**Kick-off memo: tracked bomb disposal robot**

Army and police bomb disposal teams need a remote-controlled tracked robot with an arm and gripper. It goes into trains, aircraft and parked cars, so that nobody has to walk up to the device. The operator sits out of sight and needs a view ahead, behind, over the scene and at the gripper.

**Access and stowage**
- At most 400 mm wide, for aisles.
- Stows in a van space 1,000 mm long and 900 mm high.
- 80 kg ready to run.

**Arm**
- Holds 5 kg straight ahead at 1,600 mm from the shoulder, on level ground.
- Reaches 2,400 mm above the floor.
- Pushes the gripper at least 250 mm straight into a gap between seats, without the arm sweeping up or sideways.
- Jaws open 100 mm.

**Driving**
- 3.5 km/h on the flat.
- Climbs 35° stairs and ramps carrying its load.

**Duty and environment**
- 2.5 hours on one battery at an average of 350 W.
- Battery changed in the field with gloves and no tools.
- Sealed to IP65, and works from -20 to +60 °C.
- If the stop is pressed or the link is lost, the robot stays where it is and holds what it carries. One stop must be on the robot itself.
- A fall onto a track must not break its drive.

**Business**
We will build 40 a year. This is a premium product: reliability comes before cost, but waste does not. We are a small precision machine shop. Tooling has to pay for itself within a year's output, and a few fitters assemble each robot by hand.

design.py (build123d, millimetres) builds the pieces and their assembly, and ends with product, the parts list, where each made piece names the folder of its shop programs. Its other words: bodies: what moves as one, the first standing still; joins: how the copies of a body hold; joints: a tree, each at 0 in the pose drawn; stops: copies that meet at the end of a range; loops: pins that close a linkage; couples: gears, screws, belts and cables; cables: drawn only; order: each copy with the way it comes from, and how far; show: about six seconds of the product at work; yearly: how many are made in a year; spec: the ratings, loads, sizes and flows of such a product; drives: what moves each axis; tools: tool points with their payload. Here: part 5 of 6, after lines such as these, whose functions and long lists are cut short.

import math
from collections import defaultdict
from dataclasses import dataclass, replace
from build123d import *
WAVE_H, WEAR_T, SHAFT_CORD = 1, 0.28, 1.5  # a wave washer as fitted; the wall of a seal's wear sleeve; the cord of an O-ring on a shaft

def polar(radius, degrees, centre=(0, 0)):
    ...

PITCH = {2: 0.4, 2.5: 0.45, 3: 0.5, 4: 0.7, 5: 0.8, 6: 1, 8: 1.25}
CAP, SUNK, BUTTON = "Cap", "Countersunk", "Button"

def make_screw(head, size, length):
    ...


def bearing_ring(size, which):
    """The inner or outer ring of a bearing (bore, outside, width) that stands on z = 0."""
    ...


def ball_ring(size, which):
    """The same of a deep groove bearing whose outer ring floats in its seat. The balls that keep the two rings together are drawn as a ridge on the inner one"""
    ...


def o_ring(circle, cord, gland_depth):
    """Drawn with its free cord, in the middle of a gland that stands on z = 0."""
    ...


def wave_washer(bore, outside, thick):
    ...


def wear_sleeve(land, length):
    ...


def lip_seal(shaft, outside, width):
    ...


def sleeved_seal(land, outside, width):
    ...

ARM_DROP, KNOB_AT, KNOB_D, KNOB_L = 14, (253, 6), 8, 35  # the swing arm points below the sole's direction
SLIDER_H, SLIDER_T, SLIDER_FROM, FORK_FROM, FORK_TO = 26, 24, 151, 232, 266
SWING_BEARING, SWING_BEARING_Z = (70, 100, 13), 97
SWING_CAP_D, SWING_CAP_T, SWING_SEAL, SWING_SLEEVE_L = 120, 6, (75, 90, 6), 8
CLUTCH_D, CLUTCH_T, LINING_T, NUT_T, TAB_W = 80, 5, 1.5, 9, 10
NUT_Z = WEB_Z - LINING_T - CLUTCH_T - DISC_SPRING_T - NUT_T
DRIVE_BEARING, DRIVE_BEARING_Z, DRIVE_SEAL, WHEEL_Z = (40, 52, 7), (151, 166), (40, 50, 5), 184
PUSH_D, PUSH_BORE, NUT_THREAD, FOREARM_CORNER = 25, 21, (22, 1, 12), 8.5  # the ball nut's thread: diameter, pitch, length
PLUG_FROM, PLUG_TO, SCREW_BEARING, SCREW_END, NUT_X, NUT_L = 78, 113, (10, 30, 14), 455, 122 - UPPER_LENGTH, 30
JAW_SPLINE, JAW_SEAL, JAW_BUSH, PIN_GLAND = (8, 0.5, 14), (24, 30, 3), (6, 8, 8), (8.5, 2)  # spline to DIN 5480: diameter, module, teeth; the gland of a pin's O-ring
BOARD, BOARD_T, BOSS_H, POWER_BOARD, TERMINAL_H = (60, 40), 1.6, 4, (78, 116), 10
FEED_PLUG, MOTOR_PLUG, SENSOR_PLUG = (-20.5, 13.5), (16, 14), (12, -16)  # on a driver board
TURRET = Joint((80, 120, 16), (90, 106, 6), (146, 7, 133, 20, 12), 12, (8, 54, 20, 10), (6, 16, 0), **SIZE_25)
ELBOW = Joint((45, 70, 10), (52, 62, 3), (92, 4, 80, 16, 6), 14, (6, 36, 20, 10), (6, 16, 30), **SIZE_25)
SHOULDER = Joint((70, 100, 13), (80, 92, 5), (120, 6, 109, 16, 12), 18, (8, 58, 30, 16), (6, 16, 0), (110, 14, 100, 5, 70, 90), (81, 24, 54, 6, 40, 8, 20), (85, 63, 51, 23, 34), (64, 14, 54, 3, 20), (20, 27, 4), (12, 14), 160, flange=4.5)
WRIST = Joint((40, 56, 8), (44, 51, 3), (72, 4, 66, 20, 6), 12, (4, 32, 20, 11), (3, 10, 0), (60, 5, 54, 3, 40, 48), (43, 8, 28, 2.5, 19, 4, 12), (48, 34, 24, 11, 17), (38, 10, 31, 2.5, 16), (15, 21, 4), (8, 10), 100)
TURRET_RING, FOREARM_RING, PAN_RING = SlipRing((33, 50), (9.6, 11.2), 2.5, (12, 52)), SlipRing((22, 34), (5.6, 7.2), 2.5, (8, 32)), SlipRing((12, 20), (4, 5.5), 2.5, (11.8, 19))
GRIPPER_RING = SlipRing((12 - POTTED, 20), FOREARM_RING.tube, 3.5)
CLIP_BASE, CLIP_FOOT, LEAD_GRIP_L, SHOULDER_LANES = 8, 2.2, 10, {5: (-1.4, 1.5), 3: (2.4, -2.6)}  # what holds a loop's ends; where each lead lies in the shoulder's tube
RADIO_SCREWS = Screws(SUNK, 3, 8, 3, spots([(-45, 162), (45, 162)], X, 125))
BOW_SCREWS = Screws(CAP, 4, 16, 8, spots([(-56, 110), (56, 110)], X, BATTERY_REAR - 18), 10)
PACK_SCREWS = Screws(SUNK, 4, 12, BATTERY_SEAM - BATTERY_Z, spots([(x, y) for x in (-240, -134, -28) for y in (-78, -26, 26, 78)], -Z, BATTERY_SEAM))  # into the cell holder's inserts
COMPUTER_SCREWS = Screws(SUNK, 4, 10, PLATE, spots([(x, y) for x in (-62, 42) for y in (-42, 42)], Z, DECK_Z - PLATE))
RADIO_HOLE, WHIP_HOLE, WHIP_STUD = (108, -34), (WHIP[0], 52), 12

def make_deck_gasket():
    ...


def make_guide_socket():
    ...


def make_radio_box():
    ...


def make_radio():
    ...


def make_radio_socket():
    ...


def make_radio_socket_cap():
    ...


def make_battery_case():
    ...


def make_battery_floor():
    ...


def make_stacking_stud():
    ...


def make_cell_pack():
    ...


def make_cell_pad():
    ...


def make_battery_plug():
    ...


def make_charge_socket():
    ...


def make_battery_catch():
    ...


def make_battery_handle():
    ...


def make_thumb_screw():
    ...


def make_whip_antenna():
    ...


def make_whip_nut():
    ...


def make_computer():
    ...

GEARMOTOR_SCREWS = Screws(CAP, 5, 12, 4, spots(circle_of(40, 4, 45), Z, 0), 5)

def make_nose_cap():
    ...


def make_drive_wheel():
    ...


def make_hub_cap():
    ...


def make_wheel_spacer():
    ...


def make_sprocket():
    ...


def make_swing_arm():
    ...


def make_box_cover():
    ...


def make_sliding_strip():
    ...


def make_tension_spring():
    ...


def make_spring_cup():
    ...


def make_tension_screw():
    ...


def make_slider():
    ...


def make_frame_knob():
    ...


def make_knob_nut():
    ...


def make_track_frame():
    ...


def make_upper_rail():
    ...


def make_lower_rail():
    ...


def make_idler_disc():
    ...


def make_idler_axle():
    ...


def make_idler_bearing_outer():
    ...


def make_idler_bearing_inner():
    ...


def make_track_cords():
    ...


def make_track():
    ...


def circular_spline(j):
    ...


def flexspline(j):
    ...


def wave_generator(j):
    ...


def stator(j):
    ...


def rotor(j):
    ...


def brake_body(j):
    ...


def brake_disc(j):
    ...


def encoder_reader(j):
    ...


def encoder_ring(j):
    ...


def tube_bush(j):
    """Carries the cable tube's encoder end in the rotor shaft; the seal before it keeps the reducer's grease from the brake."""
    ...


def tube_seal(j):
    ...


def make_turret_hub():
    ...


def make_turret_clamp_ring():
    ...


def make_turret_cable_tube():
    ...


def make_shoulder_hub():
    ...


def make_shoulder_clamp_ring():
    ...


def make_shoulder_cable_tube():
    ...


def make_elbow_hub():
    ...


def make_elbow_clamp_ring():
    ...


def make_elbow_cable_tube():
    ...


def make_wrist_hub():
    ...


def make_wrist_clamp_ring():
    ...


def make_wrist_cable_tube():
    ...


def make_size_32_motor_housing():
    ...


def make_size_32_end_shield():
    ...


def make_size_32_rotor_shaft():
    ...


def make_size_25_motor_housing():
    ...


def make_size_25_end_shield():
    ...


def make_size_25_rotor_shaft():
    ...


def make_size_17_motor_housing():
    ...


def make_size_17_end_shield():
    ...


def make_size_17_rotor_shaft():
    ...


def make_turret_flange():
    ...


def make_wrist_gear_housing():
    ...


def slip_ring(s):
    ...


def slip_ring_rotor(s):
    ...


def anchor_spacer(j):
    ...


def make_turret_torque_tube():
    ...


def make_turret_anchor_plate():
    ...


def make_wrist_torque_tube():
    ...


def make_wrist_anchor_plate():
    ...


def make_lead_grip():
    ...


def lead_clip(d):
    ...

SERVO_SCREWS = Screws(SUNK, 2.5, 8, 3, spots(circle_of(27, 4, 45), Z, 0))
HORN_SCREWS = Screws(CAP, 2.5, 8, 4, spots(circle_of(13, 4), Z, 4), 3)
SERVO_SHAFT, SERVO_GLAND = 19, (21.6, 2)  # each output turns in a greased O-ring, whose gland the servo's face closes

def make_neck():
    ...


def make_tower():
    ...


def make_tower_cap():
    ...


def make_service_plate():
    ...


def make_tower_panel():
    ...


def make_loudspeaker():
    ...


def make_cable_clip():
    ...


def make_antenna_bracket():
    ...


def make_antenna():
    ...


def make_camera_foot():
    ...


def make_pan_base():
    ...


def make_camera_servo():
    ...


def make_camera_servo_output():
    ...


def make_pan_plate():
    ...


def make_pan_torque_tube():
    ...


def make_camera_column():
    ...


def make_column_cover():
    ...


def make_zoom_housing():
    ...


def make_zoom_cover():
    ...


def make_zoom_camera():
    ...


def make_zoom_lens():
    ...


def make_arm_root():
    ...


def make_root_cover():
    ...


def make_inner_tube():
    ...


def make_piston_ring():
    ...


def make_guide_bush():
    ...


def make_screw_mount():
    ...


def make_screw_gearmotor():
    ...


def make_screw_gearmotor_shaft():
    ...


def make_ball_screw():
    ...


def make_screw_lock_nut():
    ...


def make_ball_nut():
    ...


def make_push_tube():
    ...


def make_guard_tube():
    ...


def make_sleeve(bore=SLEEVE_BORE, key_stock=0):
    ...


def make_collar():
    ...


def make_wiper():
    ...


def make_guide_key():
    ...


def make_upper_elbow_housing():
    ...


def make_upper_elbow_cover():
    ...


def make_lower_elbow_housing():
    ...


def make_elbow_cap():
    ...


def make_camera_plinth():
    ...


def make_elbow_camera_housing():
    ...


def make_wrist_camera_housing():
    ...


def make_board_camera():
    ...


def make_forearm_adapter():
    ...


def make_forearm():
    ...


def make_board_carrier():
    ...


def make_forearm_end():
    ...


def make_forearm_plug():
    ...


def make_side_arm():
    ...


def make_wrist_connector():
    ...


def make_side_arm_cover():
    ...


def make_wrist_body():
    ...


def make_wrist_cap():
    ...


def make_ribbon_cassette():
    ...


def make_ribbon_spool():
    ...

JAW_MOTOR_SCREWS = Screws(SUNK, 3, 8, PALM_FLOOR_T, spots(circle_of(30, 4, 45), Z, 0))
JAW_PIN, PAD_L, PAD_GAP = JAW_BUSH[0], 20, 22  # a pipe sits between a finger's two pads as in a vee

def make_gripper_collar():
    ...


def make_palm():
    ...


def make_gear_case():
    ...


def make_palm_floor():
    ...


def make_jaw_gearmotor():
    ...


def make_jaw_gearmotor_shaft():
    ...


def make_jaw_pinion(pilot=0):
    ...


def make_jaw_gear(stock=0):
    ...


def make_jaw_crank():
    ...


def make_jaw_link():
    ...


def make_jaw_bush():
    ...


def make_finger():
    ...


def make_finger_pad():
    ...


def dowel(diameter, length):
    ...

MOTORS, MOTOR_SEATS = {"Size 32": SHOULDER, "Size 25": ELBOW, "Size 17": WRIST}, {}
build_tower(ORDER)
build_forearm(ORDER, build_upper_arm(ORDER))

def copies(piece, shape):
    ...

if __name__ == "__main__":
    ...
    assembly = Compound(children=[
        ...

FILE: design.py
        *copies("Radio box", make_radio_box()),  # Radio box
        *copies("Radio", make_radio()),  # Radio
        *copies("Radio socket", make_radio_socket()),  # Radio socket
        *copies("Radio socket cap", make_radio_socket_cap()),  # Radio socket cap
        *copies("Computer", make_computer()),  # Computer
        *copies("Whip antenna", make_whip_antenna()),  # Whip antenna
        *copies("Whip nut", make_whip_nut()),  # Whip nut
        *copies("Deck gasket", make_deck_gasket()),  # Deck gasket
        *copies("Battery case", make_battery_case()),  # Battery case
        *copies("Battery plug", make_battery_plug()),  # Battery plug
        *copies("Charge socket", make_charge_socket()),  # Charge socket
        *copies("Guide socket", make_guide_socket()),  # Guide socket
        *copies("Battery floor", make_battery_floor()),  # Battery floor
        *copies("Stacking stud", make_stacking_stud()),  # Stacking stud
        *copies("Cell pack", make_cell_pack()),  # Cell pack
        *copies("Cell pad", make_cell_pad()),  # Cell pad
        *copies("Battery catch", make_battery_catch()),  # Battery catch
        *copies("Battery handle", make_battery_handle()),  # Battery handle
        *copies("Thumb screw", make_thumb_screw()),  # Thumb screw
        *copies("Swing arm", make_swing_arm()),  # Swing arm
        *copies("Nose cap", make_nose_cap()),  # Nose cap
        *copies("Drive seal", lip_seal(*DRIVE_SEAL)),  # Drive seal
        *copies("Track frame", make_track_frame()),  # Track frame
        *copies("Upper rail", make_upper_rail()),  # Upper rail
        *copies("Lower rail", make_lower_rail()),  # Lower rail
        *copies("Idler bearing inner", make_idler_bearing_inner()),  # Idler bearing inner
        *copies("Idler bearing outer", make_idler_bearing_outer()),  # Idler bearing outer
        *copies("Idler axle", make_idler_axle()),  # Idler axle
        *copies("Idler disc", make_idler_disc()),  # Idler disc
        *copies("Sliding strip", make_sliding_strip()),  # Sliding strip
        *copies("Slider", make_slider()),  # Slider
        *copies("Tension screw", make_tension_screw()),  # Tension screw
        *copies("Spring cup", make_spring_cup()),  # Spring cup
        *copies("Frame knob", make_frame_knob()),  # Frame knob
        *copies("Knob nut", make_knob_nut()),  # Knob nut
        *copies("Drive wheel", make_drive_wheel()),  # Drive wheel
        *copies("Wheel spacer", make_wheel_spacer()),  # Wheel spacer
        *copies("Sprocket", make_sprocket()),  # Sprocket
        *copies("Hub cap", make_hub_cap()),  # Hub cap
        *copies("Track", make_track()),  # Track
        *copies("Track cords", make_track_cords()),  # Track cords
        *copies("Tension spring", make_tension_spring()),  # Tension spring
        *copies("Box cover", make_box_cover()),  # Box cover
        *copies("Turret flange", make_turret_flange()),  # Turret flange
        *copies("Turret hub", make_turret_hub()),  # Turret hub
        *copies("Turret cable tube", make_turret_cable_tube()),  # Turret cable tube
        *copies("Turret bearing inner", bearing_ring(TURRET.bearing, "inner")),  # Turret bearing inner
        *copies("Turret bearing outer", bearing_ring(TURRET.bearing, "outer")),  # Turret bearing outer
        *copies("Turret clamp ring", make_turret_clamp_ring()),  # Turret clamp ring
        *copies("Turret seal", sleeved_seal(*TURRET.seal)),  # Turret seal
        *copies("Turret wear sleeve", wear_sleeve(TURRET.seal[0], TURRET.ring[1])),  # Turret wear sleeve
        *copies("Size 25 flexspline", flexspline(ELBOW)),  # Size 25 flexspline
        *copies("Size 25 circular spline", circular_spline(ELBOW)),  # Size 25 circular spline
        *copies("Size 25 motor housing", make_size_25_motor_housing()),  # Size 25 motor housing
        *copies("Size 25 stator", stator(ELBOW)),  # Size 25 stator
        *copies("Size 25 rotor shaft", make_size_25_rotor_shaft()),  # Size 25 rotor shaft
        *copies("Size 25 rotor", rotor(ELBOW)),  # Size 25 rotor
        *copies("Tube seal 14", tube_seal(ELBOW)),  # Tube seal 14
        *copies("Tube bush 14", tube_bush(ELBOW)),  # Tube bush 14
        *copies("Rotor bearing 20 inner", ball_ring(ELBOW.shaft, "inner")),  # Rotor bearing 20 inner
        *copies("Rotor bearing 20 outer", ball_ring(ELBOW.shaft, "outer")),  # Rotor bearing 20 outer
        *copies("Rotor wave washer 27", wave_washer(24, ELBOW.shaft[1], 0.25)),  # Rotor wave washer 27
        *copies("Size 25 end shield", make_size_25_end_shield()),  # Size 25 end shield
        *copies("Size 25 wave generator", wave_generator(ELBOW)),  # Size 25 wave generator
        *copies("Size 25 brake", brake_body(ELBOW)),  # Size 25 brake
        *copies("Size 25 brake disc", brake_disc(ELBOW)),  # Size 25 brake disc
        *copies("Size 25 encoder reader", encoder_reader(ELBOW)),  # Size 25 encoder reader
        *copies("Size 25 encoder ring", encoder_ring(ELBOW)),  # Size 25 encoder ring
        *copies("Turret anchor spacer", anchor_spacer(TURRET)),  # Turret anchor spacer
        *copies("Turret anchor plate", make_turret_anchor_plate()),  # Turret anchor plate
        *copies("Turret torque tube", make_turret_torque_tube()),  # Turret torque tube
        *copies("Turret slip ring", slip_ring(TURRET_RING)),  # Turret slip ring
        *copies("Turret slip ring rotor", slip_ring_rotor(TURRET_RING)),  # Turret slip ring rotor
        *copies("Neck", make_neck()),  # Neck
        *copies("Tower", make_tower()),  # Tower
        *copies("Shoulder hub", make_shoulder_hub()),  # Shoulder hub
        *copies("Shoulder cable tube", make_shoulder_cable_tube()),  # Shoulder cable tube
        *copies("Shoulder bearing inner", bearing_ring(SHOULDER.bearing, "inner")),  # Shoulder bearing inner
        *copies("Shoulder bearing outer", bearing_ring(SHOULDER.bearing, "outer")),  # Shoulder bearing outer
        *copies("Shoulder clamp ring", make_shoulder_clamp_ring()),  # Shoulder clamp ring
        *copies("Shoulder seal", sleeved_seal(*SHOULDER.seal)),  # Shoulder seal
        *copies("Shoulder wear sleeve", wear_sleeve(SHOULDER.seal[0], SHOULDER.ring[1])),  # Shoulder wear sleeve
        *copies("Size 32 flexspline", flexspline(SHOULDER)),  # Size 32 flexspline
        *copies("Size 32 circular spline", circular_spline(SHOULDER)),  # Size 32 circular spline
        *copies("Size 32 motor housing", make_size_32_motor_housing()),  # Size 32 motor housing
        *copies("Size 32 stator", stator(SHOULDER)),  # Size 32 stator
        *copies("Size 32 rotor shaft", make_size_32_rotor_shaft()),  # Size 32 rotor shaft
        *copies("Size 32 rotor", rotor(SHOULDER)),  # Size 32 rotor
        *copies("Size 32 end shield", make_size_32_end_shield()),  # Size 32 end shield
        *copies("Size 32 wave generator", wave_generator(SHOULDER)),  # Size 32 wave generator
        *copies("Size 32 brake", brake_body(SHOULDER)),  # Size 32 brake
        *copies("Size 32 brake disc", brake_disc(SHOULDER)),  # Size 32 brake disc
        *copies("Size 32 encoder reader", encoder_reader(SHOULDER)),  # Size 32 encoder reader
        *copies("Size 32 encoder ring", encoder_ring(SHOULDER)),  # Size 32 encoder ring
        *copies("Lead grip", make_lead_grip()),  # Lead grip
        *copies("Lead clip 3", lead_clip(3)),  # Lead clip 3
        *copies("Lead clip 4", lead_clip(4)),  # Lead clip 4
        *copies("Lead clip 5", lead_clip(5)),  # Lead clip 5
        *copies("Tower cap", make_tower_cap()),  # Tower cap
        *copies("Antenna bracket", make_antenna_bracket()),  # Antenna bracket
        *copies("Antenna", make_antenna()),  # Antenna
        *copies("Service plate", make_service_plate()),  # Service plate
        *copies("Cable clip", make_cable_clip()),  # Cable clip
        *copies("Tower panel", make_tower_panel()),  # Tower panel
        *copies("Loudspeaker", make_loudspeaker()),  # Loudspeaker
        *copies("Camera foot", make_camera_foot()),  # Camera foot
        *copies("Pan base", make_pan_base()),  # Pan base
        *copies("Camera servo", make_camera_servo()),  # Camera servo
        *copies("Camera servo output", make_camera_servo_output()),  # Camera servo output
        *copies("Servo seal", o_ring((SERVO_SHAFT + SERVO_GLAND[0]) / 2, SHAFT_CORD, SERVO_GLAND[1])),  # Servo seal
        *copies("Camera column", make_camera_column()),  # Camera column
        *copies("Column cover", make_column_cover()),  # Column cover
        *copies("Pan plate", make_pan_plate()),  # Pan plate
        *copies("Pan torque tube", make_pan_torque_tube()),  # Pan torque tube
        *copies("Pan slip ring", slip_ring(PAN_RING)),  # Pan slip ring
        *copies("Pan slip ring rotor", slip_ring_rotor(PAN_RING)),  # Pan slip ring rotor
        *copies("Zoom housing", make_zoom_housing()),  # Zoom housing
        *copies("Zoom camera", make_zoom_camera()),  # Zoom camera
        *copies("Zoom lens", make_zoom_lens()),  # Zoom lens
        *copies("Zoom cover", make_zoom_cover()),  # Zoom cover
        *copies("Arm root", make_arm_root()),  # Arm root
        *copies("Inner tube", make_inner_tube()),  # Inner tube
        *copies("Piston ring", make_piston_ring()),  # Piston ring
        *copies("Sleeve", make_sleeve()),  # Sleeve
        *copies("Guide bush", make_guide_bush()),  # Guide bush
        *copies("Wiper", make_wiper()),  # Wiper
        *copies("Collar", make_collar()),  # Collar
        *copies("Guide key", make_guide_key()),  # Guide key
        *copies("Screw mount", make_screw_mount()),  # Screw mount
        *copies("Screw bearing outer", bearing_ring(SCREW_BEARING, "outer")),  # Screw bearing outer
        *copies("Screw bearing inner", bearing_ring(SCREW_BEARING, "inner")),  # Screw bearing inner
        *copies("Ball screw", make_ball_screw()),  # Ball screw
        *copies("Ball nut", make_ball_nut()),  # Ball nut
        *copies("Screw lock nut", make_screw_lock_nut()),  # Screw lock nut
        *copies("Screw gearmotor", make_screw_gearmotor()),  # Screw gearmotor
        *copies("Screw gearmotor shaft", make_screw_gearmotor_shaft()),  # Screw gearmotor shaft
        *copies("Push tube", make_push_tube()),  # Push tube
        *copies("Guard tube", make_guard_tube()),  # Guard tube
        *copies("Root cover", make_root_cover()),  # Root cover
        *copies("Upper elbow housing", make_upper_elbow_housing()),  # Upper elbow housing
        *copies("Lower elbow housing", make_lower_elbow_housing()),  # Lower elbow housing
        *copies("Elbow hub", make_elbow_hub()),  # Elbow hub
        *copies("Elbow cable tube", make_elbow_cable_tube()),  # Elbow cable tube
        *copies("Elbow bearing inner", bearing_ring(ELBOW.bearing, "inner")),  # Elbow bearing inner
        *copies("Elbow bearing outer", bearing_ring(ELBOW.bearing, "outer")),  # Elbow bearing outer
        *copies("Elbow clamp ring", make_elbow_clamp_ring()),  # Elbow clamp ring
        *copies("Elbow seal", sleeved_seal(*ELBOW.seal)),  # Elbow seal
        *copies("Elbow wear sleeve", wear_sleeve(ELBOW.seal[0], ELBOW.ring[1])),  # Elbow wear sleeve
        *copies("Wrist gear housing", make_wrist_gear_housing()),  # Wrist gear housing
        *copies("Wrist hub", make_wrist_hub()),  # Wrist hub
        *copies("Wrist cable tube", make_wrist_cable_tube()),  # Wrist cable tube
        *copies("Wrist bearing inner", bearing_ring(WRIST.bearing, "inner")),  # Wrist bearing inner
        *copies("Wrist bearing outer", bearing_ring(WRIST.bearing, "outer")),  # Wrist bearing outer
        *copies("Wrist clamp ring", make_wrist_clamp_ring()),  # Wrist clamp ring
        *copies("Wrist seal", sleeved_seal(*WRIST.seal)),  # Wrist seal
        *copies("Wrist wear sleeve", wear_sleeve(WRIST.seal[0], WRIST.ring[1])),  # Wrist wear sleeve
        *copies("Size 17 flexspline", flexspline(WRIST)),  # Size 17 flexspline
        *copies("Size 17 circular spline", circular_spline(WRIST)),  # Size 17 circular spline
        *copies("Size 17 motor housing", make_size_17_motor_housing()),  # Size 17 motor housing
        *copies("Size 17 stator", stator(WRIST)),  # Size 17 stator
        *copies("Size 17 rotor shaft", make_size_17_rotor_shaft()),  # Size 17 rotor shaft
        *copies("Size 17 rotor", rotor(WRIST)),  # Size 17 rotor
        *copies("Tube seal 10", tube_seal(WRIST)),  # Tube seal 10
        *copies("Tube bush 10", tube_bush(WRIST)),  # Tube bush 10
        *copies("Rotor bearing 15 inner", ball_ring(WRIST.shaft, "inner")),  # Rotor bearing 15 inner
        *copies("Rotor bearing 15 outer", ball_ring(WRIST.shaft, "outer")),  # Rotor bearing 15 outer
        *copies("Rotor wave washer 21", wave_washer(18.4, WRIST.shaft[1], 0.2)),  # Rotor wave washer 21
        *copies("Size 17 end shield", make_size_17_end_shield()),  # Size 17 end shield
        *copies("Size 17 wave generator", wave_generator(WRIST)),  # Size 17 wave generator
        *copies("Size 17 brake", brake_body(WRIST)),  # Size 17 brake
        *copies("Size 17 brake disc", brake_disc(WRIST)),  # Size 17 brake disc
        *copies("Size 17 encoder reader", encoder_reader(WRIST)),  # Size 17 encoder reader
        *copies("Size 17 encoder ring", encoder_ring(WRIST)),  # Size 17 encoder ring
        *copies("Wrist anchor spacer", anchor_spacer(WRIST)),  # Wrist anchor spacer
        *copies("Wrist anchor plate", make_wrist_anchor_plate()),  # Wrist anchor plate
        *copies("Wrist torque tube", make_wrist_torque_tube()),  # Wrist torque tube
        *copies("Elbow cap", make_elbow_cap()),  # Elbow cap
        *copies("Camera plinth", make_camera_plinth()),  # Camera plinth
        *copies("Elbow camera housing", make_elbow_camera_housing()),  # Elbow camera housing
        *copies("Board camera", make_board_camera()),  # Board camera
        *copies("Upper elbow cover", make_upper_elbow_cover()),  # Upper elbow cover
        *copies("Forearm adapter", make_forearm_adapter()),  # Forearm adapter
        *copies("Forearm slip ring", slip_ring(FOREARM_RING)),  # Forearm slip ring
        *copies("Forearm slip ring rotor", slip_ring_rotor(FOREARM_RING)),  # Forearm slip ring rotor
        *copies("Forearm", make_forearm()),  # Forearm
        *copies("Board carrier", make_board_carrier()),  # Board carrier
        *copies("Forearm end", make_forearm_end()),  # Forearm end
        *copies("Forearm plug", make_forearm_plug()),  # Forearm plug
        *copies("Side arm", make_side_arm()),  # Side arm
        *copies("Wrist body", make_wrist_body()),  # Wrist body
        *copies("Ribbon cassette", make_ribbon_cassette()),  # Ribbon cassette
        *copies("Ribbon spool", make_ribbon_spool()),  # Ribbon spool
        *copies("Wrist cap", make_wrist_cap()),  # Wrist cap
        *copies("Wrist camera housing", make_wrist_camera_housing()),  # Wrist camera housing
        *copies("Wrist connector", make_wrist_connector()),  # Wrist connector
        *copies("Side arm cover", make_side_arm_cover()),  # Side arm cover
        *copies("Gripper collar", make_gripper_collar()),  # Gripper collar
        *copies("Palm", make_palm()),  # Palm

        *copies("Slip ring", slip_ring(GRIPPER_RING)),  # Slip ring
        *copies("Slip ring rotor", slip_ring_rotor(GRIPPER_RING)),  # Slip ring rotor
        *copies("Gear case", make_gear_case()),  # Gear case
        *copies("Jaw seal", lip_seal(*JAW_SEAL)),  # Jaw seal
        *copies("Pin seal", o_ring((JAW_PIN + PIN_GLAND[0]) / 2, SHAFT_CORD, PIN_GLAND[1])),  # Pin seal
        *copies("Jaw crank", make_jaw_crank()),  # Jaw crank
        *copies("Jaw gear", make_jaw_gear()),  # Jaw gear
        *copies("Palm floor", make_palm_floor()),  # Palm floor
        *copies("Jaw gearmotor", make_jaw_gearmotor()),  # Jaw gearmotor
        *copies("Jaw gearmotor shaft", make_jaw_gearmotor_shaft()),  # Jaw gearmotor shaft
        *copies("Jaw pinion", make_jaw_pinion()),  # Jaw pinion
        *copies("Finger", make_finger()),  # Finger
        *copies("Finger pad", make_finger_pad()),  # Finger pad
        *copies("Jaw link", make_jaw_link()),  # Jaw link
        *copies("Jaw bush", make_jaw_bush()),  # Jaw bush
        *copies("Button screw M3x6", make_screw(BUTTON, 3, 6)),  # Button screw M3x6
        *copies("Button screw M3x8", make_screw(BUTTON, 3, 8)),  # Button screw M3x8
        *copies("Button screw M3x10", make_screw(BUTTON, 3, 10)),  # Button screw M3x10
        *copies("Button screw M3x20", make_screw(BUTTON, 3, 20)),  # Button screw M3x20
        *copies("Button screw M4x12", make_screw(BUTTON, 4, 12)),  # Button screw M4x12
        *copies("Button screw M5x12", make_screw(BUTTON, 5, 12)),  # Button screw M5x12
        *copies("Button screw M5x16", make_screw(BUTTON, 5, 16)),  # Button screw M5x16
        *copies("Button screw M5x20", make_screw(BUTTON, 5, 20)),  # Button screw M5x20
        *copies("Button screw M5x25", make_screw(BUTTON, 5, 25)),  # Button screw M5x25
        *copies("Cap screw M2.5x8", make_screw(CAP, 2.5, 8)),  # Cap screw M2.5x8
        *copies("Cap screw M2.5x10", make_screw(CAP, 2.5, 10)),  # Cap screw M2.5x10
        *copies("Cap screw M2.5x16", make_screw(CAP, 2.5, 16)),  # Cap screw M2.5x16
        *copies("Cap screw M2.5x22", make_screw(CAP, 2.5, 22)),  # Cap screw M2.5x22
        *copies("Cap screw M3x5", make_screw(CAP, 3, 5)),  # Cap screw M3x5
        *copies("Cap screw M3x6", make_screw(CAP, 3, 6)),  # Cap screw M3x6
        *copies("Cap screw M3x8", make_screw(CAP, 3, 8)),  # Cap screw M3x8
        *copies("Cap screw M3x10", make_screw(CAP, 3, 10)),  # Cap screw M3x10
        *copies("Cap screw M3x12", make_screw(CAP, 3, 12)),  # Cap screw M3x12
        *copies("Cap screw M3x16", make_screw(CAP, 3, 16)),  # Cap screw M3x16
        *copies("Cap screw M3x20", make_screw(CAP, 3, 20)),  # Cap screw M3x20
        *copies("Cap screw M3x25", make_screw(CAP, 3, 25)),  # Cap screw M3x25
        *copies("Cap screw M3x40", make_screw(CAP, 3, 40)),  # Cap screw M3x40
        *copies("Cap screw M4x12", make_screw(CAP, 4, 12)),  # Cap screw M4x12
        *copies("Cap screw M4x16", make_screw(CAP, 4, 16)),  # Cap screw M4x16
        *copies("Cap screw M4x20", make_screw(CAP, 4, 20)),  # Cap screw M4x20
        *copies("Cap screw M4x45", make_screw(CAP, 4, 45)),  # Cap screw M4x45
        *copies("Cap screw M4x55", make_screw(CAP, 4, 55)),  # Cap screw M4x55
        *copies("Cap screw M5x12", make_screw(CAP, 5, 12)),  # Cap screw M5x12
        *copies("Cap screw M5x16", make_screw(CAP, 5, 16)),  # Cap screw M5x16
        *copies("Cap screw M5x25", make_screw(CAP, 5, 25)),  # Cap screw M5x25
        *copies("Cap screw M5x70", make_screw(CAP, 5, 70)),  # Cap screw M5x70
        *copies("Cap screw M6x16", make_screw(CAP, 6, 16)),  # Cap screw M6x16
        *copies("Cap screw M6x18", make_screw(CAP, 6, 18)),  # Cap screw M6x18
        *copies("Cap screw M6x20", make_screw(CAP, 6, 20)),  # Cap screw M6x20
        *copies("Cap screw M6x25", make_screw(CAP, 6, 25)),  # Cap screw M6x25
        *copies("Cap screw M8x20", make_screw(CAP, 8, 20)),  # Cap screw M8x20
        *copies("Cap screw M8x30", make_screw(CAP, 8, 30)),  # Cap screw M8x30
        *copies("Countersunk screw M2.5x8", make_screw(SUNK, 2.5, 8)),  # Countersunk screw M2.5x8
        *copies("Countersunk screw M3x6", make_screw(SUNK, 3, 6)),  # Countersunk screw M3x6
        *copies("Countersunk screw M3x8", make_screw(SUNK, 3, 8)),  # Countersunk screw M3x8
        *copies("Countersunk screw M3x10", make_screw(SUNK, 3, 10)),  # Countersunk screw M3x10
        *copies("Countersunk screw M3x12", make_screw(SUNK, 3, 12)),  # Countersunk screw M3x12
        *copies("Countersunk screw M4x10", make_screw(SUNK, 4, 10)),  # Countersunk screw M4x10
        *copies("Countersunk screw M4x12", make_screw(SUNK, 4, 12)),  # Countersunk screw M4x12
        *copies("Countersunk screw M4x16", make_screw(SUNK, 4, 16)),  # Countersunk screw M4x16
        *copies("Countersunk screw M4x20", make_screw(SUNK, 4, 20)),  # Countersunk screw M4x20
        *copies("Countersunk screw M5x16", make_screw(SUNK, 5, 16)),  # Countersunk screw M5x16
        *copies("Countersunk screw M5x20", make_screw(SUNK, 5, 20)),  # Countersunk screw M5x20
        *copies("Countersunk screw M5x60", make_screw(SUNK, 5, 60)),  # Countersunk screw M5x60
        *copies("Dowel 3x10", dowel(3, 10)),  # Dowel 3x10
        *copies("Dowel 4x16", dowel(4, 16)),  # Dowel 4x16
        *copies("Dowel 5x14", dowel(5, 14)),  # Dowel 5x14
        *copies("Dowel 5x20", dowel(5, 20)),  # Dowel 5x20
        *copies("Dowel 6x16", dowel(6, 16)),  # Dowel 6x16
        *copies("Dowel 6x20", dowel(6, 20)),  # Dowel 6x20
        *copies("Dowel 6x32", dowel(6, 32)),  # Dowel 6x32
    ])

AL, AL7, SHEET, EXTRUDED = "aluminium 6061-T6", "aluminium 7075-T6", "aluminium 5052-H32", "aluminium 6063-T6"
STEEL, GEAR_STEEL, STAINLESS, POM, NBR = "alloy steel 42CrMo4", "case-hardening steel 16MnCr5", "stainless steel 304", "acetal (POM)", "rubber NBR"
GREEN, OLIVE, BRONZED, DARK, WARM_GREY, BLACK, RUBBER = "#44603f paint", "#92957f paint", "#625d50 paint", "#3a3d42 paint", "#c2bcb2 paint", "black plastic", "black rubber"
SWING_DRIVE = "brushless planetary gear motor 52 mm, 24 V 100 W, 285 to 1, 30 N m and 45 at peak, with brake 0.4 N m and encoder"
TRAVEL_DRIVE = "brushless planetary gear motor 52 mm, 24 V 250 W, 0.5 N m at 4700 rpm, two stages of 49 to 1 at 85 %, 20 N m and 40 for 10 s, with brake 0.8 N m and encoder"
SCREW_DRIVE = "brushless planetary gear motor 32 mm, 24 V 40 W, 14 to 1, 0.6 N m, with brake 0.1 N m and multi-turn absolute encoder"
JAW_DRIVE = "sealed brushless strain wave gear motor 42 mm, IP67, 24 V 20 W, 8.2 N m, with brake, absolute encoder and a hardened shaft DIN 5480 W8 x 0.5 x 14"
CAMERA_DRIVE = "sealed hollow-shaft servo actuator 32 mm, IP65, 24 V 4 W, 1 N m, with CAN driver, brake, absolute encoder and a ground stainless output"
SWING_ENCODER = "magnetic encoder ring and reader 78, bore 60, absolute 18 bit"
BALL_SCREW, IDLER_BALLS = "ball screw and nut 12 x 4, thread 340 long, 8.8 kN", "flanged sealed ball bearing F6001, 12 x 28 x 8"
REDUCER = {32: "strain wave reducer, high-torque cup component set 32, 160 to 1, 178 N m at 2000 rpm and 275 N m at 530 rpm, bore 20 with a flat", 25: "strain wave reducer, high-torque cup component set 25, 160 to 1, 87 N m, bore 20 with a flat",
           17: "strain wave reducer, short cup component set 17, 100 to 1, 16 N m at 2000 rpm and 22 N m at 750 rpm, bore 15 with a flat"}
MOTOR = {32: "frameless torque motor 85 x 23, bore 51, 24 V, 2.4 N m, Hall sensors", 25: "frameless torque motor 64 x 14, bore 33, 24 V, 0.8 N m, Hall sensors",
         17: "frameless torque motor 48 x 11, bore 24, 24 V, 0.32 N m, Hall sensors"}
BRAKE = {32: "spring-applied brake 2 N m, 24 V, bore 20, 64 x 14", 25: "spring-applied brake 1 N m, 24 V, bore 20, 50 x 14", 17: "spring-applied brake 0.35 N m, 24 V, bore 15, 38 x 10"}
ENCODER = {size: f"magnetic encoder ring and reader {d}, absolute 18 bit, with turn counter" for size, d in ((32, 64), (25, 50), (17, 38))}
CAPSULE = {"turret": "flanged capsule slip ring 33 x 50, gold contacts, 2 ways of 20 A, 18 of 2 A for CAN and video, and a 50 ohm rotary joint to 3 GHz",
           "forearm": "flanged capsule slip ring 22 x 34, gold contacts, 2 ways of 15 A and 8 of 2 A for CAN and video",
           "pan": "flanged capsule slip ring 12 x 20, gold contacts, 12 ways of 2 A for CAN and video", "gripper": "capsule slip ring 12 x 20, 18 ways of 2 A"}
SMA = {"d": 6.35, "pitch": 25.4 / 36, "from": (13, 0, 6), "to": (19, 0, 6)}  # 1/4-36 UNS


def made(material, finish, **words):
    return {"material": material, "finish": finish, **words}


def bought(name, material, finish, grams, tapped=None, **words):
    return {"bought": name, "material": material, "finish": finish, "grams": grams, **({"threads": tapped.threads()} if tapped else {}), **words}


def thread(d, pitch, z0, z1, male=True):
    return {"male": male, "d": d, "pitch": pitch, "from": (0, 0, z0), "to": (0, 0, z1)}


def bearing(kind, size, grams):
    return bought(f"{kind} {size[0]} x {size[1]} x {size[2]}", "bearing steel", "steel", grams)


def seal(size, grams):
    return bought(f"rotary shaft seal {size[0]} x {size[1]} x {size[2]}, NBR", "rubber", RUBBER, grams)


def land(shaft, length, grams):
    return bought(f"wear sleeve for a shaft seal {shaft} x {length}, wall {WEAR_T}, plunge ground to Ra 0.3 and hard coated", "stainless steel", "stainless steel", grams)


def preload(size, free, newtons, grams):
    return bought(f"wave washer for a {size} bearing seat, free height {free}, {newtons} N at its fitted {WAVE_H}", "spring steel", "blackened steel", grams)


PIECES = {
    "Hull": made(AL, GREEN),
    "Pinion bearing": bought("closed needle bearing BK2016, 20 x 26 x 16", "bearing steel", "bright steel", 22),
    "Swing tube": made(AL7, OLIVE, threads=[thread(64, 1.5, NUT_Z - 1, NUT_Z + NUT_T + 1)]),
    "Travel gearmotor": bought(TRAVEL_DRIVE, "steel", "dark grey paint", 1250, GEARMOTOR_SCREWS),
    "Travel gearmotor shaft": bought(TRAVEL_DRIVE, "steel", "steel", 47),
    "Drive shaft": made(STEEL, "steel"),
    "Drive bearing inner": bearing("sealed ball bearing 6808 C3,", DRIVE_BEARING, 14),
    "Drive bearing outer": bearing("sealed ball bearing 6808 C3,", DRIVE_BEARING, 19),
    "Drive wave washer": preload(DRIVE_BEARING[1], 2.4, 250, 1.7),
    "Swing bearing cap": made(AL, OLIVE),
    "Swing seal": seal(SWING_SEAL, 14),
    "Swing wear sleeve": land(SWING_SEAL[0], SWING_SLEEVE_L, 4.2),
    "Swing bearing inner": bearing("crossed roller bearing, sealed on both sides,", SWING_BEARING, 150),
    "Swing bearing outer": bearing("crossed roller bearing, sealed on both sides,", SWING_BEARING, 200),
    "Clutch plate": made(STEEL, "steel"),
    "Friction ring": bought("friction ring 80 x 65.4 x 1.5, sintered bronze lining for dry running, friction 0.35", "sintered bronze", "bronze", 16),
    "Lining seal": bought("O-ring 80 x 1.8, FKM 70, fitted 1.5", "rubber FKM", RUBBER, 1.2),
    "Swing gear": made(GEAR_STEEL, "steel"),
    "Disc spring": bought("clutch disc spring 80 x 65.5 x 1.6, free height 3.85, fitted 2.0, 4.1 kN as fitted and 3.8 kN at 2.6", "spring steel", "blackened steel", 21),
    "Clutch nut": made(STEEL, "blackened steel", threads=[thread(64, 1.5, 0, NUT_T, False)]),
    "Nut lock": bought("set screw with brass tip M4 x 6, socket 2", "steel", "blackened steel", 0.35, threads=[thread(4, 0.7, 0.9, 6)]),
    "Swing encoder ring": bought(SWING_ENCODER, "steel", "black magnetic rim on steel", 70),
    "Motor bracket": made(AL7, "aluminium"),
    "Swing gearmotor": bought(SWING_DRIVE, "steel", "dark grey paint", 1250, GEARMOTOR_SCREWS),
    "Swing gearmotor shaft": bought(SWING_DRIVE, "steel", "steel", 47),
    "Swing pinion": made(GEAR_STEEL, "steel"),
    "Swing encoder reader": bought(SWING_ENCODER, "zinc", "zinc", 25),
    "Belly plate": made(SHEET, GREEN),
    "Standoff": bought("blind clinch standoff 4.2 x 10, tapped M3 x 4 deep", "zinc steel", "zinc steel", 0.94, threads=[thread(3, 0.5, 0, -4, False)]),
    "Belly gasket": made(NBR, RUBBER),
    "Driver board": made("FR4", "green plastic"),
    "Power board": made("FR4", "green plastic"),
    "Contactor": bought("sealed DC contactor 100 A, coil 24 V 2 W, with auxiliary contact", "PBT-GF30", BLACK, 160),
    "Nose plate": made(SHEET, GREEN),
    "Lamp": bought("LED lamp 24 V 5 W in a sealed flange 40 x 52, IP67", AL, BLACK, 32),
    "Nose gasket": made(NBR, RUBBER),
    "Tail plate": made(SHEET, GREEN),
    "Stop button": bought("emergency stop mushroom, M16 bush, two NC contacts, potted lead, IP67 before and behind the panel", "PC", "#c8231e plastic", 18, threads=[thread(16, 1, 0, -12)]),
    "Main switch": bought("rotary main switch, M16 bush, 30 V 5 A, IP65", "PC", BLACK, 14, threads=[thread(16, 1, 0, -12)]),
    "Data socket": bought("sealed data socket, 8 pins, M16 bush, for the fibre or wire link", STAINLESS, "stainless steel", 25, threads=[thread(16, 1, 0, -12)]),
    "Control nut": bought("panel nut M16 x 1, 19 across flats, thread lock", STAINLESS, "stainless steel", 2.5, threads=[thread(16, 1, 0, -3, False)]),
    "Tail gasket": made(NBR, RUBBER),
    "Vent": bought("pressure-equalising membrane vent M6 x 1 with sealing ring, IP67", STAINLESS, "stainless steel", 4, threads=[thread(6, 1, 0, -7)]),
    "Pedestal": made(AL, GREEN),
    "Cable bush": bought("rubber cable bush for a 16 mm hole, 16 x 12 x 6", NBR, RUBBER, 0.7),
    "Drive camera": bought("sealed colour camera with LED ring, 12 V 4 W, IP67", AL, "aluminium", 70),
    "Camera window": bought("glass window 22 x 2", "glass", "#20262e plastic", 2),
    "Deck plate": made(SHEET, GREEN),
    "Clinch nut": {"bought": "CLINCH M5"},
    "Battery skid": made(POM, BLACK),
    "Bulkhead": made(AL, WARM_GREY),
    "Guide pin": made(STAINLESS, "stainless steel"),
    "Foam ring": bought("self-adhesive sealing ring 32 x 24 x 3, closed-cell EPDM foam", "EPDM foam", RUBBER, 0.2),
    "Battery socket": bought("blind-mate power socket, 2 poles 60 A and 4 signals", "PBT-GF30", BLACK, 45),
    "Socket frame": made("silicone", "#d83a3a plastic"),
    "Accessory socket": bought("sealed accessory socket, 8 contacts, 60 V 25 A", "PBT-GF30", BLACK, 25),
    "Handle": made(AL7, "aluminium"),
    "Radio box": made(AL, WARM_GREY),
    "Radio": bought("data and video radio module 24 V 12 W", AL, "aluminium", 220, RADIO_SCREWS),
    "Radio socket": bought("angled SMA panel socket with lightning arrester, IP67", AL, BLACK, 12, threads=[{**SMA, "male": True}]),
    "Radio socket cap": bought("SMA dust cap, gold plated", "brass", "brass", 3, threads=[{**SMA, "male": False}]),
    "Computer": bought("embedded computer with CAN, video switch, tilt sensor and 433 MHz modem, 24 V 15 W", AL, "dark grey paint", 450, COMPUTER_SCREWS),
    "Whip antenna": bought("whip antenna 433 MHz with M6 stud", STAINLESS, "blackened steel", 35, threads=[thread(6, 1, 0, -WHIP_STUD)]),
    "Whip nut": {"bought": "ISO7040 M6"},
    "Deck gasket": made(NBR, RUBBER),
    "Battery case": made(AL, WARM_GREY),
    "Battery plug": bought("blind-mate power plug, 2 poles 60 A and 4 signals", "PBT-GF30", BLACK, 35),
    "Charge socket": bought("charging socket 29 V 10 A with state-of-charge display", "PBT-GF30", BLACK, 50),
    "Guide socket": made(AL7, "aluminium"),
    "Battery floor": made(AL, WARM_GREY),
    "Stacking stud": bought("keyhole stud M4 x 4, neck 10 x 2, head 20 x 2", STAINLESS, "stainless steel", 6.6, threads=[thread(4, 0.7, 0, -4)]),
    "Cell pack": bought("lithium-ion battery 26 V 40 Ah, 7S, in a rigid cell holder with twelve M4 inserts, with protection board, 60 A fuse and thermistor", "PC-GF20", "#2f62b0 plastic", 6400, PACK_SCREWS),
    "Cell pad": bought("self-adhesive strip 249 x 20 x 2, closed-cell EPDM foam, fitted 1.5", "EPDM foam", RUBBER, 1.5),
    "Battery catch": made(AL, WARM_GREY),
    "Battery handle": bought("bow handle 8 x 112 x 34, tapped M4", AL, "dark grey paint", 21, BOW_SCREWS),
    "Thumb screw": bought("knurled thumb screw M5 x 20, with collar, head 20 x 11.5, with a locking patch", "stainless steel 303", "stainless steel", 16.7, threads=[thread(5, 0.8, 0, -20)]),
    "Swing arm": made(AL7, OLIVE),
    "Nose cap": made(AL, OLIVE),
    "Drive seal": seal(DRIVE_SEAL, 4),
    "Track frame": made(AL7, OLIVE),
    "Upper rail": made(POM, BLACK),
    "Lower rail": made(POM, BLACK),
    "Idler bearing inner": bought(IDLER_BALLS, "bearing steel", "steel", 8),
    "Idler bearing outer": bought(IDLER_BALLS, "bearing steel", "steel", 16),
    "Idler axle": made(STAINLESS, "stainless steel"),
    "Idler disc": made(AL7, BRONZED),
    "Sliding strip": bought("self-adhesive sliding strip 50 x 20 x 1, PTFE-filled bearing polymer, friction 0.12, 60 MPa", "POM with PTFE", BLACK, 1.4),
    "Slider": made(AL7, "#a9a682 anodised aluminium"),
    "Tension screw": {"bought": "ISO4026 M8x25"},
    "Spring cup": made(STAINLESS, "stainless steel"),
    "Frame knob": bought("knob 28 with a stud M8 x 35, plain for 21", "stainless steel and PA6", BLACK, 26, threads=[thread(KNOB_D, PITCH[KNOB_D], 3 - SLIDER_T, -KNOB_L)]),
    "Knob nut": {"bought": "ISO7040 M8"},
    "Drive wheel": made(AL, OLIVE),
    "Wheel spacer": made(AL, OLIVE),
    "Sprocket": made(AL7, "dark grey paint"),
    "Hub cap": made(AL, OLIVE),
    "Track": made("rubber NR", RUBBER),
    "Track cords": bought("endless ply of rubber-dipped aramid cords 56 x 1.2, wound on a drum under tension and half cured, 1541 round, 29 kN", "aramid cord fabric", RUBBER, 120),
    "Tension spring": bought("die spring 20 x 38, red, 129 N/mm, free length 38, fitted 30", "spring steel", "#c8231e paint", 37),
    "Box cover": made(AL7, OLIVE),
    "Turret flange": made(AL, WARM_GREY),
    "Turret hub": made(AL7, "aluminium"),
    "Turret cable tube": made(AL, "aluminium"),
    "Turret bearing inner": bearing("crossed roller bearing", TURRET.bearing, 300),
    "Turret bearing outer": bearing("crossed roller bearing", TURRET.bearing, 400),
    "Turret clamp ring": made(AL, WARM_GREY),
    "Turret seal": seal(TURRET.seal, 14),
    "Turret wear sleeve": land(TURRET.seal[0], TURRET.ring[1], 4.4),
    "Size 25 flexspline": bought(REDUCER[25], "alloy steel", "bright steel", 84),
    "Size 25 circular spline": bought(REDUCER[25], "cast iron", "grey steel", 210),
    "Size 25 motor housing": made(AL, "aluminium"),
    "Size 25 stator": bought(MOTOR[25], "copper and silicon steel", "copper", 200),
    "Size 25 rotor shaft": made(STEEL, "steel"),
    "Size 25 rotor": bought(MOTOR[25], "steel with neodymium magnets", "nickel", 70),
    "Tube seal 14": bought("spring-loaded PTFE rotary seal 14 x 16 x 2", "PTFE", "white plastic", 0.15),
    "Tube bush 14": bought("wrapped composite bush 14 x 16 x 10, PTFE lined", "steel", "steel", 3.4),
    "Rotor bearing 20 inner": bearing("sealed ball bearing 6704-2RS C3,", ELBOW.shaft, 2.5),
    "Rotor bearing 20 outer": bearing("sealed ball bearing 6704-2RS C3,", ELBOW.shaft, 3.5),
    "Rotor wave washer 27": preload(ELBOW.shaft[1], 2, 25, 0.2),
    "Size 25 end shield": made(AL, "aluminium"),
    "Size 25 wave generator": bought(REDUCER[25], "bearing steel", "bright steel", 110),
    "Size 25 brake": bought(BRAKE[25], "steel", "zinc steel", 130),
    "Size 25 brake disc": bought(BRAKE[25], "steel", "blackened steel", 15),
    "Size 25 encoder reader": bought(ENCODER[25], "PBT-GF30", "green plastic", 22),
    "Size 25 encoder ring": bought(ENCODER[25], "steel", "blackened steel", 12),
    "Turret anchor spacer": bought("round spacer M3 x 4, plain, outside 6", AL, "aluminium", 0.2),
    "Turret anchor plate": made(STAINLESS, "stainless steel"),
    "Turret torque tube": made(STAINLESS, "stainless steel"),
    "Turret slip ring": bought(CAPSULE["turret"], AL, "aluminium", 95),
    "Turret slip ring rotor": bought(CAPSULE["turret"], "stainless steel", "stainless steel", 18),
    "Neck": made(AL, GREEN),
    "Tower": made(AL, GREEN),
    "Shoulder hub": made(AL7, "aluminium"),
    "Shoulder cable tube": made(AL, "aluminium"),
    "Shoulder bearing inner": bearing("crossed roller bearing", SHOULDER.bearing, 150),
    "Shoulder bearing outer": bearing("crossed roller bearing", SHOULDER.bearing, 200),
    "Shoulder clamp ring": made(AL, WARM_GREY),
    "Shoulder seal": seal(SHOULDER.seal, 9),
    "Shoulder wear sleeve": land(SHOULDER.seal[0], SHOULDER.ring[1], 3.4),
    "Size 32 flexspline": bought(REDUCER[32], "alloy steel", "bright steel", 140),
    "Size 32 circular spline": bought(REDUCER[32], "cast iron", "grey steel", 445),
    "Size 32 motor housing": made(AL, "aluminium"),
    "Size 32 stator": bought(MOTOR[32], "copper and silicon steel", "copper", 460),
    "Size 32 rotor shaft": made(STEEL, "steel"),
    "Size 32 rotor": bought(MOTOR[32], "steel with neodymium magnets", "nickel", 190),
    "Size 32 end shield": made(AL, "aluminium"),
    "Size 32 wave generator": bought(REDUCER[32], "bearing steel", "bright steel", 230),
    "Size 32 brake": bought(BRAKE[32], "steel", "zinc steel", 230),
    "Size 32 brake disc": bought(BRAKE[32], "steel", "blackened steel", 25),
    "Size 32 encoder reader": bought(ENCODER[32], "PBT-GF30", "green plastic", 30),
    "Size 32 encoder ring": bought(ENCODER[32], "steel", "blackened steel", 12),
    "Lead grip": bought("slit cable gland insert 12 x 10, for leads of 5 and 3, with a third way of 2.5 left open, NBR", NBR, RUBBER, 1),
    **{f"Lead clip {d}": bought(f"latching cable clip for a {d} mm lead, on a base 8 x 8 for bonding", "PA6", BLACK, 0.15) for d in (3, 4, 5)},
    "Tower cap": made(AL, WARM_GREY),
    "Antenna bracket": made(AL, WARM_GREY),
    "Antenna": bought("collinear antenna 2.4 GHz on a 7 mm rod", "PVC", "#e4e6dc plastic", 90),
    "Service plate": made(SHEET, "black paint"),
    "Cable clip": made("ASA", BLACK),
    "Tower panel": made(SHEET, "#46505c paint"),
    "Loudspeaker": bought("sealed loudspeaker and microphone with amplifier, 24 V 3 W, self-adhesive", "ABS", BLACK, 30),
    "Camera foot": made(AL, WARM_GREY),
    "Pan base": made(AL, WARM_GREY),
    "Camera servo": bought(CAMERA_DRIVE, AL, "dark grey paint", 75, SERVO_SCREWS),
    "Camera servo output": bought(CAMERA_DRIVE, "stainless steel", "stainless steel", 15, HORN_SCREWS),
    "Servo seal": bought("O-ring 19 x 1.5, NBR 70, fitted 1.3", NBR, RUBBER, 0.14),
    "Camera column": made(AL, WARM_GREY),
    "Column cover": made(SHEET, WARM_GREY),
    "Pan plate": made(AL, WARM_GREY),
    "Pan torque tube": made(STAINLESS, "stainless steel"),
    "Pan slip ring": bought(CAPSULE["pan"], "PC", BLACK, 7),
    "Pan slip ring rotor": bought(CAPSULE["pan"], "stainless steel", "stainless steel", 1.6),
    "Zoom housing": made(AL, WARM_GREY),
    "Zoom camera": bought("colour zoom camera block, 10 x, 12 V 3 W", "ABS", BLACK, 110),
    "Zoom lens": bought("sealed front glass in a square bezel, 46", "glass", "#14161a plastic", 25),
    "Zoom cover": made(SHEET, WARM_GREY),
    "Arm root": made(AL7, WARM_GREY),
    "Inner tube": made(AL, "aluminium"),
    "Piston ring": made(POM, "white plastic"),
    "Sleeve": made(EXTRUDED, WARM_GREY),
    "Guide bush": made(POM, "white plastic"),
    "Wiper": bought("rod wiper 60 x 65 x 4, NBR", NBR, RUBBER, 3),
    "Collar": made(AL, WARM_GREY),
    "Guide key": made("phosphor bronze", "bronze"),
    "Screw mount": made(AL, "aluminium"),
    "Screw bearing outer": bearing("double row angular contact bearing 3200,", SCREW_BEARING, 32),
    "Screw bearing inner": bearing("double row angular contact bearing 3200,", SCREW_BEARING, 18),
    "Ball screw": bought(BALL_SCREW, "steel", "steel", 300, threads=[thread(10, 0.75, PLUG_FROM + 6, PLUG_TO - 15)]),
    "Ball nut": bought(BALL_SCREW, "steel", "steel", 70, threads=[thread(*NUT_THREAD[:2], NUT_X, NUT_X + NUT_THREAD[2])]),
    "Screw lock nut": bought("bearing lock nut KM0, M10 x 0.75", "steel", "steel", 5, threads=[thread(10, 0.75, PLUG_TO - 21, PLUG_TO - 16, False)]),
    "Screw gearmotor": bought(SCREW_DRIVE, "steel", "dark grey paint", 290),
    "Screw gearmotor shaft": bought(SCREW_DRIVE, "steel", "steel", 5.5),
    "Push tube": made(AL, "aluminium", threads=[thread(*NUT_THREAD[:2], NUT_X, NUT_X + NUT_THREAD[2] + 2, False)]),
    "Guard tube": made(AL, "aluminium"),
    "Root cover": made(AL, WARM_GREY),
    "Upper elbow housing": made(AL7, WARM_GREY),
    "Lower elbow housing": made(AL7, WARM_GREY),
    "Elbow hub": made(AL7, "aluminium"),
    "Elbow cable tube": made(AL, "aluminium"),
    "Elbow bearing inner": bearing("crossed roller bearing", ELBOW.bearing, 60),
    "Elbow bearing outer": bearing("crossed roller bearing", ELBOW.bearing, 90),
    "Elbow clamp ring": made(AL, WARM_GREY),
    "Elbow seal": seal(ELBOW.seal, 3),
    "Elbow wear sleeve": land(ELBOW.seal[0], ELBOW.ring[1], 1.5),
    "Wrist gear housing": made(AL, WARM_GREY),
    "Wrist hub": made(AL7, "aluminium"),
    "Wrist cable tube": made(AL, "aluminium"),
    "Wrist bearing inner": bearing("crossed roller bearing", WRIST.bearing, 27),
    "Wrist bearing outer": bearing("crossed roller bearing", WRIST.bearing, 38),
    "Wrist clamp ring": made(AL, WARM_GREY),
    "Wrist seal": seal(WRIST.seal, 2),
    "Wrist wear sleeve": land(WRIST.seal[0], WRIST.ring[1], 1.2),
    "Size 17 flexspline": bought(REDUCER[17], "alloy steel", "bright steel", 18),
    "Size 17 circular spline": bought(REDUCER[17], "cast iron", "grey steel", 48),
    "Size 17 motor housing": made(AL, "aluminium"),
    "Size 17 stator": bought(MOTOR[17], "copper and silicon steel", "copper", 78),
    "Size 17 rotor shaft": made(STEEL, "steel"),
    "Size 17 rotor": bought(MOTOR[17], "steel with neodymium magnets", "nickel", 34),
    "Tube seal 10": bought("spring-loaded PTFE rotary seal 10 x 12 x 2", "PTFE", "white plastic", 0.1),
    "Tube bush 10": bought("wrapped composite bush 10 x 12 x 10, PTFE lined", "steel", "steel", 2.5),
    "Rotor bearing 15 inner": bearing("sealed ball bearing 6702-2RS C3,", WRIST.shaft, 1.5),
    "Rotor bearing 15 outer": bearing("sealed ball bearing 6702-2RS C3,", WRIST.shaft, 2),
    "Rotor wave washer 21": preload(WRIST.shaft[1], 1.8, 15, 0.11),
    "Size 17 end shield": made(AL, "aluminium"),
    "Size 17 wave generator": bought(REDUCER[17], "bearing steel", "bright steel", 30),
    "Size 17 brake": bought(BRAKE[17], "steel", "zinc steel", 48),
    "Size 17 brake disc": bought(BRAKE[17], "steel", "blackened steel", 7),
    "Size 17 encoder reader": bought(ENCODER[17], "PBT-GF30", "green plastic", 12),
    "Size 17 encoder ring": bought(ENCODER[17], "steel", "blackened steel", 6),
    "Wrist anchor spacer": bought("round spacer M2.5 x 4, plain, outside 5", AL, "aluminium", 0.15),
    "Wrist anchor plate": made(STAINLESS, "stainless steel"),
    "Wrist torque tube": made(STAINLESS, "stainless steel"),
    "Elbow cap": made(AL, WARM_GREY),
    "Camera plinth": made(AL, "dark grey paint"),
    "Elbow camera housing": made(AL, WARM_GREY),
    "Board camera": bought("colour board camera with lens, 9 to 30 V 1.5 W", "ABS", BLACK, 20),
    "Upper elbow cover": made(AL, WARM_GREY),
    "Forearm adapter": made(AL7, WARM_GREY),
    "Forearm slip ring": bought(CAPSULE["forearm"], "PC", BLACK, 25),
    "Forearm slip ring rotor": bought(CAPSULE["forearm"], "stainless steel", "stainless steel", 5),
    "Forearm": made(EXTRUDED, WARM_GREY),
    "Board carrier": made(AL, "aluminium"),
    "Forearm end": made(AL, WARM_GREY),
    "Forearm plug": made(AL, WARM_GREY),
    "Side arm": made(AL7, WARM_GREY),
    "Wrist body": made(AL7, WARM_GREY),
    "Ribbon cassette": made("ASA", BLACK),
    "Ribbon spool": made("ASA", BLACK),
    "Wrist cap": made(AL, WARM_GREY),
    "Wrist camera housing": made(AL, WARM_GREY),
    "Wrist connector": bought("latching in-line plug and socket, 14 ways of 2 A, in four codings, on a self-adhesive clip", "PBT-GF30", BLACK, 3),
    "Side arm cover": made(SHEET, WARM_GREY),
    "Gripper collar": made(AL7, WARM_GREY),
    "Palm": made(AL7, DARK),
    "Slip ring": bought(CAPSULE["gripper"], "PC", BLACK, 6.5),
    "Slip ring rotor": bought(CAPSULE["gripper"], "stainless steel", "stainless steel", 3.5),
    "Gear case": made(AL7, DARK),
    "Jaw seal": seal(JAW_SEAL, 0.9),
    "Pin seal": bought("O-ring 6 x 1.5, NBR 70, fitted 1.25", NBR, RUBBER, 0.05),
    "Jaw crank": made(STAINLESS, "stainless steel"),
    "Jaw gear": made(GEAR_STEEL, "steel"),
    "Palm floor": made(AL7, DARK),
    "Jaw gearmotor": bought(JAW_DRIVE, AL, BLACK, 210, JAW_MOTOR_SCREWS),
    "Jaw gearmotor shaft": bought(JAW_DRIVE, "steel", "steel", 8),
    "Jaw pinion": made(GEAR_STEEL, "steel"),
    "Finger": made(AL7, DARK),
    "Finger pad": made(NBR, RUBBER),
    "Jaw link": made(STAINLESS, "stainless steel"),
    "Jaw bush": bought("wrapped composite bush 6 x 8 x 8, bronze backed, PTFE lined", "bronze", "bronze", 1.4),
    "Button screw M3x6": {"bought": "ISO7380 M3x6"},
    "Button screw M3x8": {"bought": "ISO7380 M3x8"},
    "Button screw M3x10": {"bought": "ISO7380 M3x10"},
    "Button screw M3x20": {"bought": "ISO7380 M3x20"},
    "Button screw M4x12": {"bought": "ISO7380 M4x12"},
    "Button screw M5x12": {"bought": "ISO7380 M5x12"},
    "Button screw M5x16": {"bought": "ISO7380 M5x16"},
    "Button screw M5x20": {"bought": "ISO7380 M5x20"},
    "Button screw M5x25": {"bought": "ISO7380 M5x25"},
    "Cap screw M2.5x8": {"bought": "ISO4762 M2.5x8"},
    "Cap screw M2.5x10": {"bought": "ISO4762 M2.5x10"},
    "Cap screw M2.5x16": {"bought": "ISO4762 M2.5x16"},
    "Cap screw M2.5x22": {"bought": "ISO4762 M2.5x22"},
    "Cap screw M3x5": {"bought": "ISO4762 M3x5"},
    "Cap screw M3x6": {"bought": "ISO4762 M3x6"},
    "Cap screw M3x8": {"bought": "ISO4762 M3x8"},
    "Cap screw M3x10": {"bought": "ISO4762 M3x10"},
    "Cap screw M3x12": {"bought": "ISO4762 M3x12"},
    "Cap screw M3x16": {"bought": "ISO4762 M3x16"},
    "Cap screw M3x20": {"bought": "ISO4762 M3x20"},
    "Cap screw M3x25": {"bought": "ISO4762 M3x25"},
    "Cap screw M3x40": {"bought": "ISO4762 M3x40"},
    "Cap screw M4x12": {"bought": "ISO4762 M4x12"},
    "Cap screw M4x16": {"bought": "ISO4762 M4x16"},
    "Cap screw M4x20": {"bought": "ISO4762 M4x20"},
    "Cap screw M4x45": {"bought": "ISO4762 M4x45"},
    "Cap screw M4x55": {"bought": "ISO4762 M4x55"},
    "Cap screw M5x12": {"bought": "ISO4762 M5x12"},
    "Cap screw M5x16": {"bought": "ISO4762 M5x16"},
    "Cap screw M5x25": {"bought": "ISO4762 M5x25"},
    "Cap screw M5x70": {"bought": "ISO4762 M5x70"},
    "Cap screw M6x16": {"bought": "ISO4762 M6x16"},
    "Cap screw M6x18": {"bought": "ISO4762 M6x18"},
    "Cap screw M6x20": {"bought": "ISO4762 M6x20"},
    "Cap screw M6x25": {"bought": "ISO4762 M6x25"},
    "Cap screw M8x20": {"bought": "ISO4762 M8x20"},
    "Cap screw M8x30": {"bought": "ISO4762 M8x30"},
    "Countersunk screw M2.5x8": {"bought": "ISO10642 M2.5x8"},
    "Countersunk screw M3x6": {"bought": "ISO10642 M3x6"},
    "Countersunk screw M3x8": {"bought": "ISO10642 M3x8"},
    "Countersunk screw M3x10": {"bought": "ISO10642 M3x10"},
    "Countersunk screw M3x12": {"bought": "ISO10642 M3x12"},
    "Countersunk screw M4x10": {"bought": "ISO10642 M4x10"},
    "Countersunk screw M4x12": {"bought": "ISO10642 M4x12"},
    "Countersunk screw M4x16": {"bought": "ISO10642 M4x16"},
    "Countersunk screw M4x20": {"bought": "ISO10642 M4x20"},
    "Countersunk screw M5x16": {"bought": "ISO10642 M5x16"},
    "Countersunk screw M5x20": {"bought": "ISO10642 M5x20"},
    "Countersunk screw M5x60": {"bought": "ISO10642 M5x60"},
    "Dowel 3x10": {"bought": "ISO2338 3x10"},
    "Dowel 4x16": {"bought": "ISO2338 4x16"},
    "Dowel 5x14": {"bought": "ISO2338 5x14"},
    "Dowel 5x20": {"bought": "ISO2338 5x20"},
    "Dowel 6x16": {"bought": "ISO2338 6x16"},
    "Dowel 6x20": bought("dowel pin ISO 8734 6 x 20, m6, hardened and ground, stainless C1", "stainless steel 440C", "stainless steel", 4.3),
    "Dowel 6x32": bought("dowel pin ISO 8734 6 x 32, m6, hardened and ground, stainless C1", "stainless steel 440C", "stainless steel", 7),
}

# ---------------------------------------------------------------- cables
def lead(d, *legs, finish="black rubber"):
    """Each leg is a bench and corners in its frame; the corners are rounded to a little over three diameters, or to their fourth number."""
    corners = [(bench.body, Vector(bench.point(*p[:3]))) for bench, *points in legs for p in points]
    radii = [p[3] if len(p) > 3 else 3.3 * d for _, *points in legs for p in points]
    runs = [b - a for (_, a), (_, b) in zip(corners, corners[1:])]
    wanted = [0, *(r * math.tan(math.radians(a.get_angle(b)) / 2) for r, a, b in zip(radii[1:], runs, runs[1:])), 0]
    share = [min(1, 0.98 * run.length / (a + b + 1e-9)) for run, a, b in zip(runs, wanted, wanted[1:])]
    through = [(*corners[0], runs[0])]
    for k, (body, p) in enumerate(corners[1:-1], 1):
        leg = wanted[k] * min(share[k - 1:k + 1])
        through += [(body, p - runs[k - 1].normalized() * leg, runs[k - 1]), (body, p + runs[k].normalized() * leg, runs[k])] if leg > 0.5 else [(body, p, runs[k])]
    through.append((*corners[-1], runs[-1]))
    CABLES.append({"d": d, "finish": finish, "through": [[body, [round(v, 2) for v in p], [round(v, 3) for v in way.normalized()]] for body, p, way in through]})


def loop(seat, bodies, start, end):
    """Loose turns about a joint's axis, from one (radius, angle, z) to another. They wind and unwind with the joint, and are drawn half on each body"""
    steps = round(abs(end[1] - start[1]) / 30)
    stations = [[a + (b - a) * k / steps for a, b in zip(start, end)] for k in range(steps + 1)]
    corners = [(*polar(r / math.cos(math.radians(15)), angle), z, r) for r, angle, z in stations]
    return (seat.at(body=bodies[0]), *corners[:steps // 2]), (seat.at(body=bodies[1]), *corners[steps // 2:])


def clipped(bench, clips, d, *along):
    return bench.at(clips[d]), *((x, 0, CLIP_FOOT + d / 2, 3.05 * d) for x in along)


def out_of(bench, board, plug, rise):
    return bench.at(board), (*plug, BOARD_T), (*plug, rise)


def reverse(leg):
    return leg[0], *leg[:0:-1]


def into(*where):
    return reverse(out_of(*where))


def sensor_branch(bench, board):
    """The sensor cores leave a motor's cable above its plug."""
    lead(1.6, out_of(bench, board, MOTOR_PLUG, 15), into(bench, board, SENSOR_PLUG, 15), finish="grey plastic")


def terminals(joint, angle, rise=None):
    """A joint's cable forks over its encoder reader: the red cores go round to the windings, the blue ones to the brake. With no rise, it forks beside the brake."""
    bench, j = MOTOR_SEATS[joint]
    rim, level, turn = j.brake[0] / 2, j.encoder_z + 2, (270 - angle) % 360 - 180
    reach, top = (rim - 2.5, j.end + 1.8) if rise else (rim + 2.4, level - 6)
    way, steps, fork = math.copysign(1, turn), math.ceil(abs(turn) / 35), (*polar(reach, angle), top)
    round_about = [(*polar(rim + 2.4, angle + turn * k / steps), top if k == 1 else level) for k in range(1, steps)]
    lead(2.2, (bench, fork, *round_about, (*j.lead_hole, level), (*j.lead_hole, j.shield_z - 2)), finish="red plastic")
    lead(1.2, (bench, fork, (*polar(rim + 1.5, angle - way * 25), top - 0.6), (*polar(rim + 1.5, angle - way * 40), level - 2), (*polar(rim, angle - way * 50), level - 6)), finish="blue plastic")
    return (bench, (*fork[:2], j.end + rise), (*fork[:2], j.end)) if rise else (bench, fork)
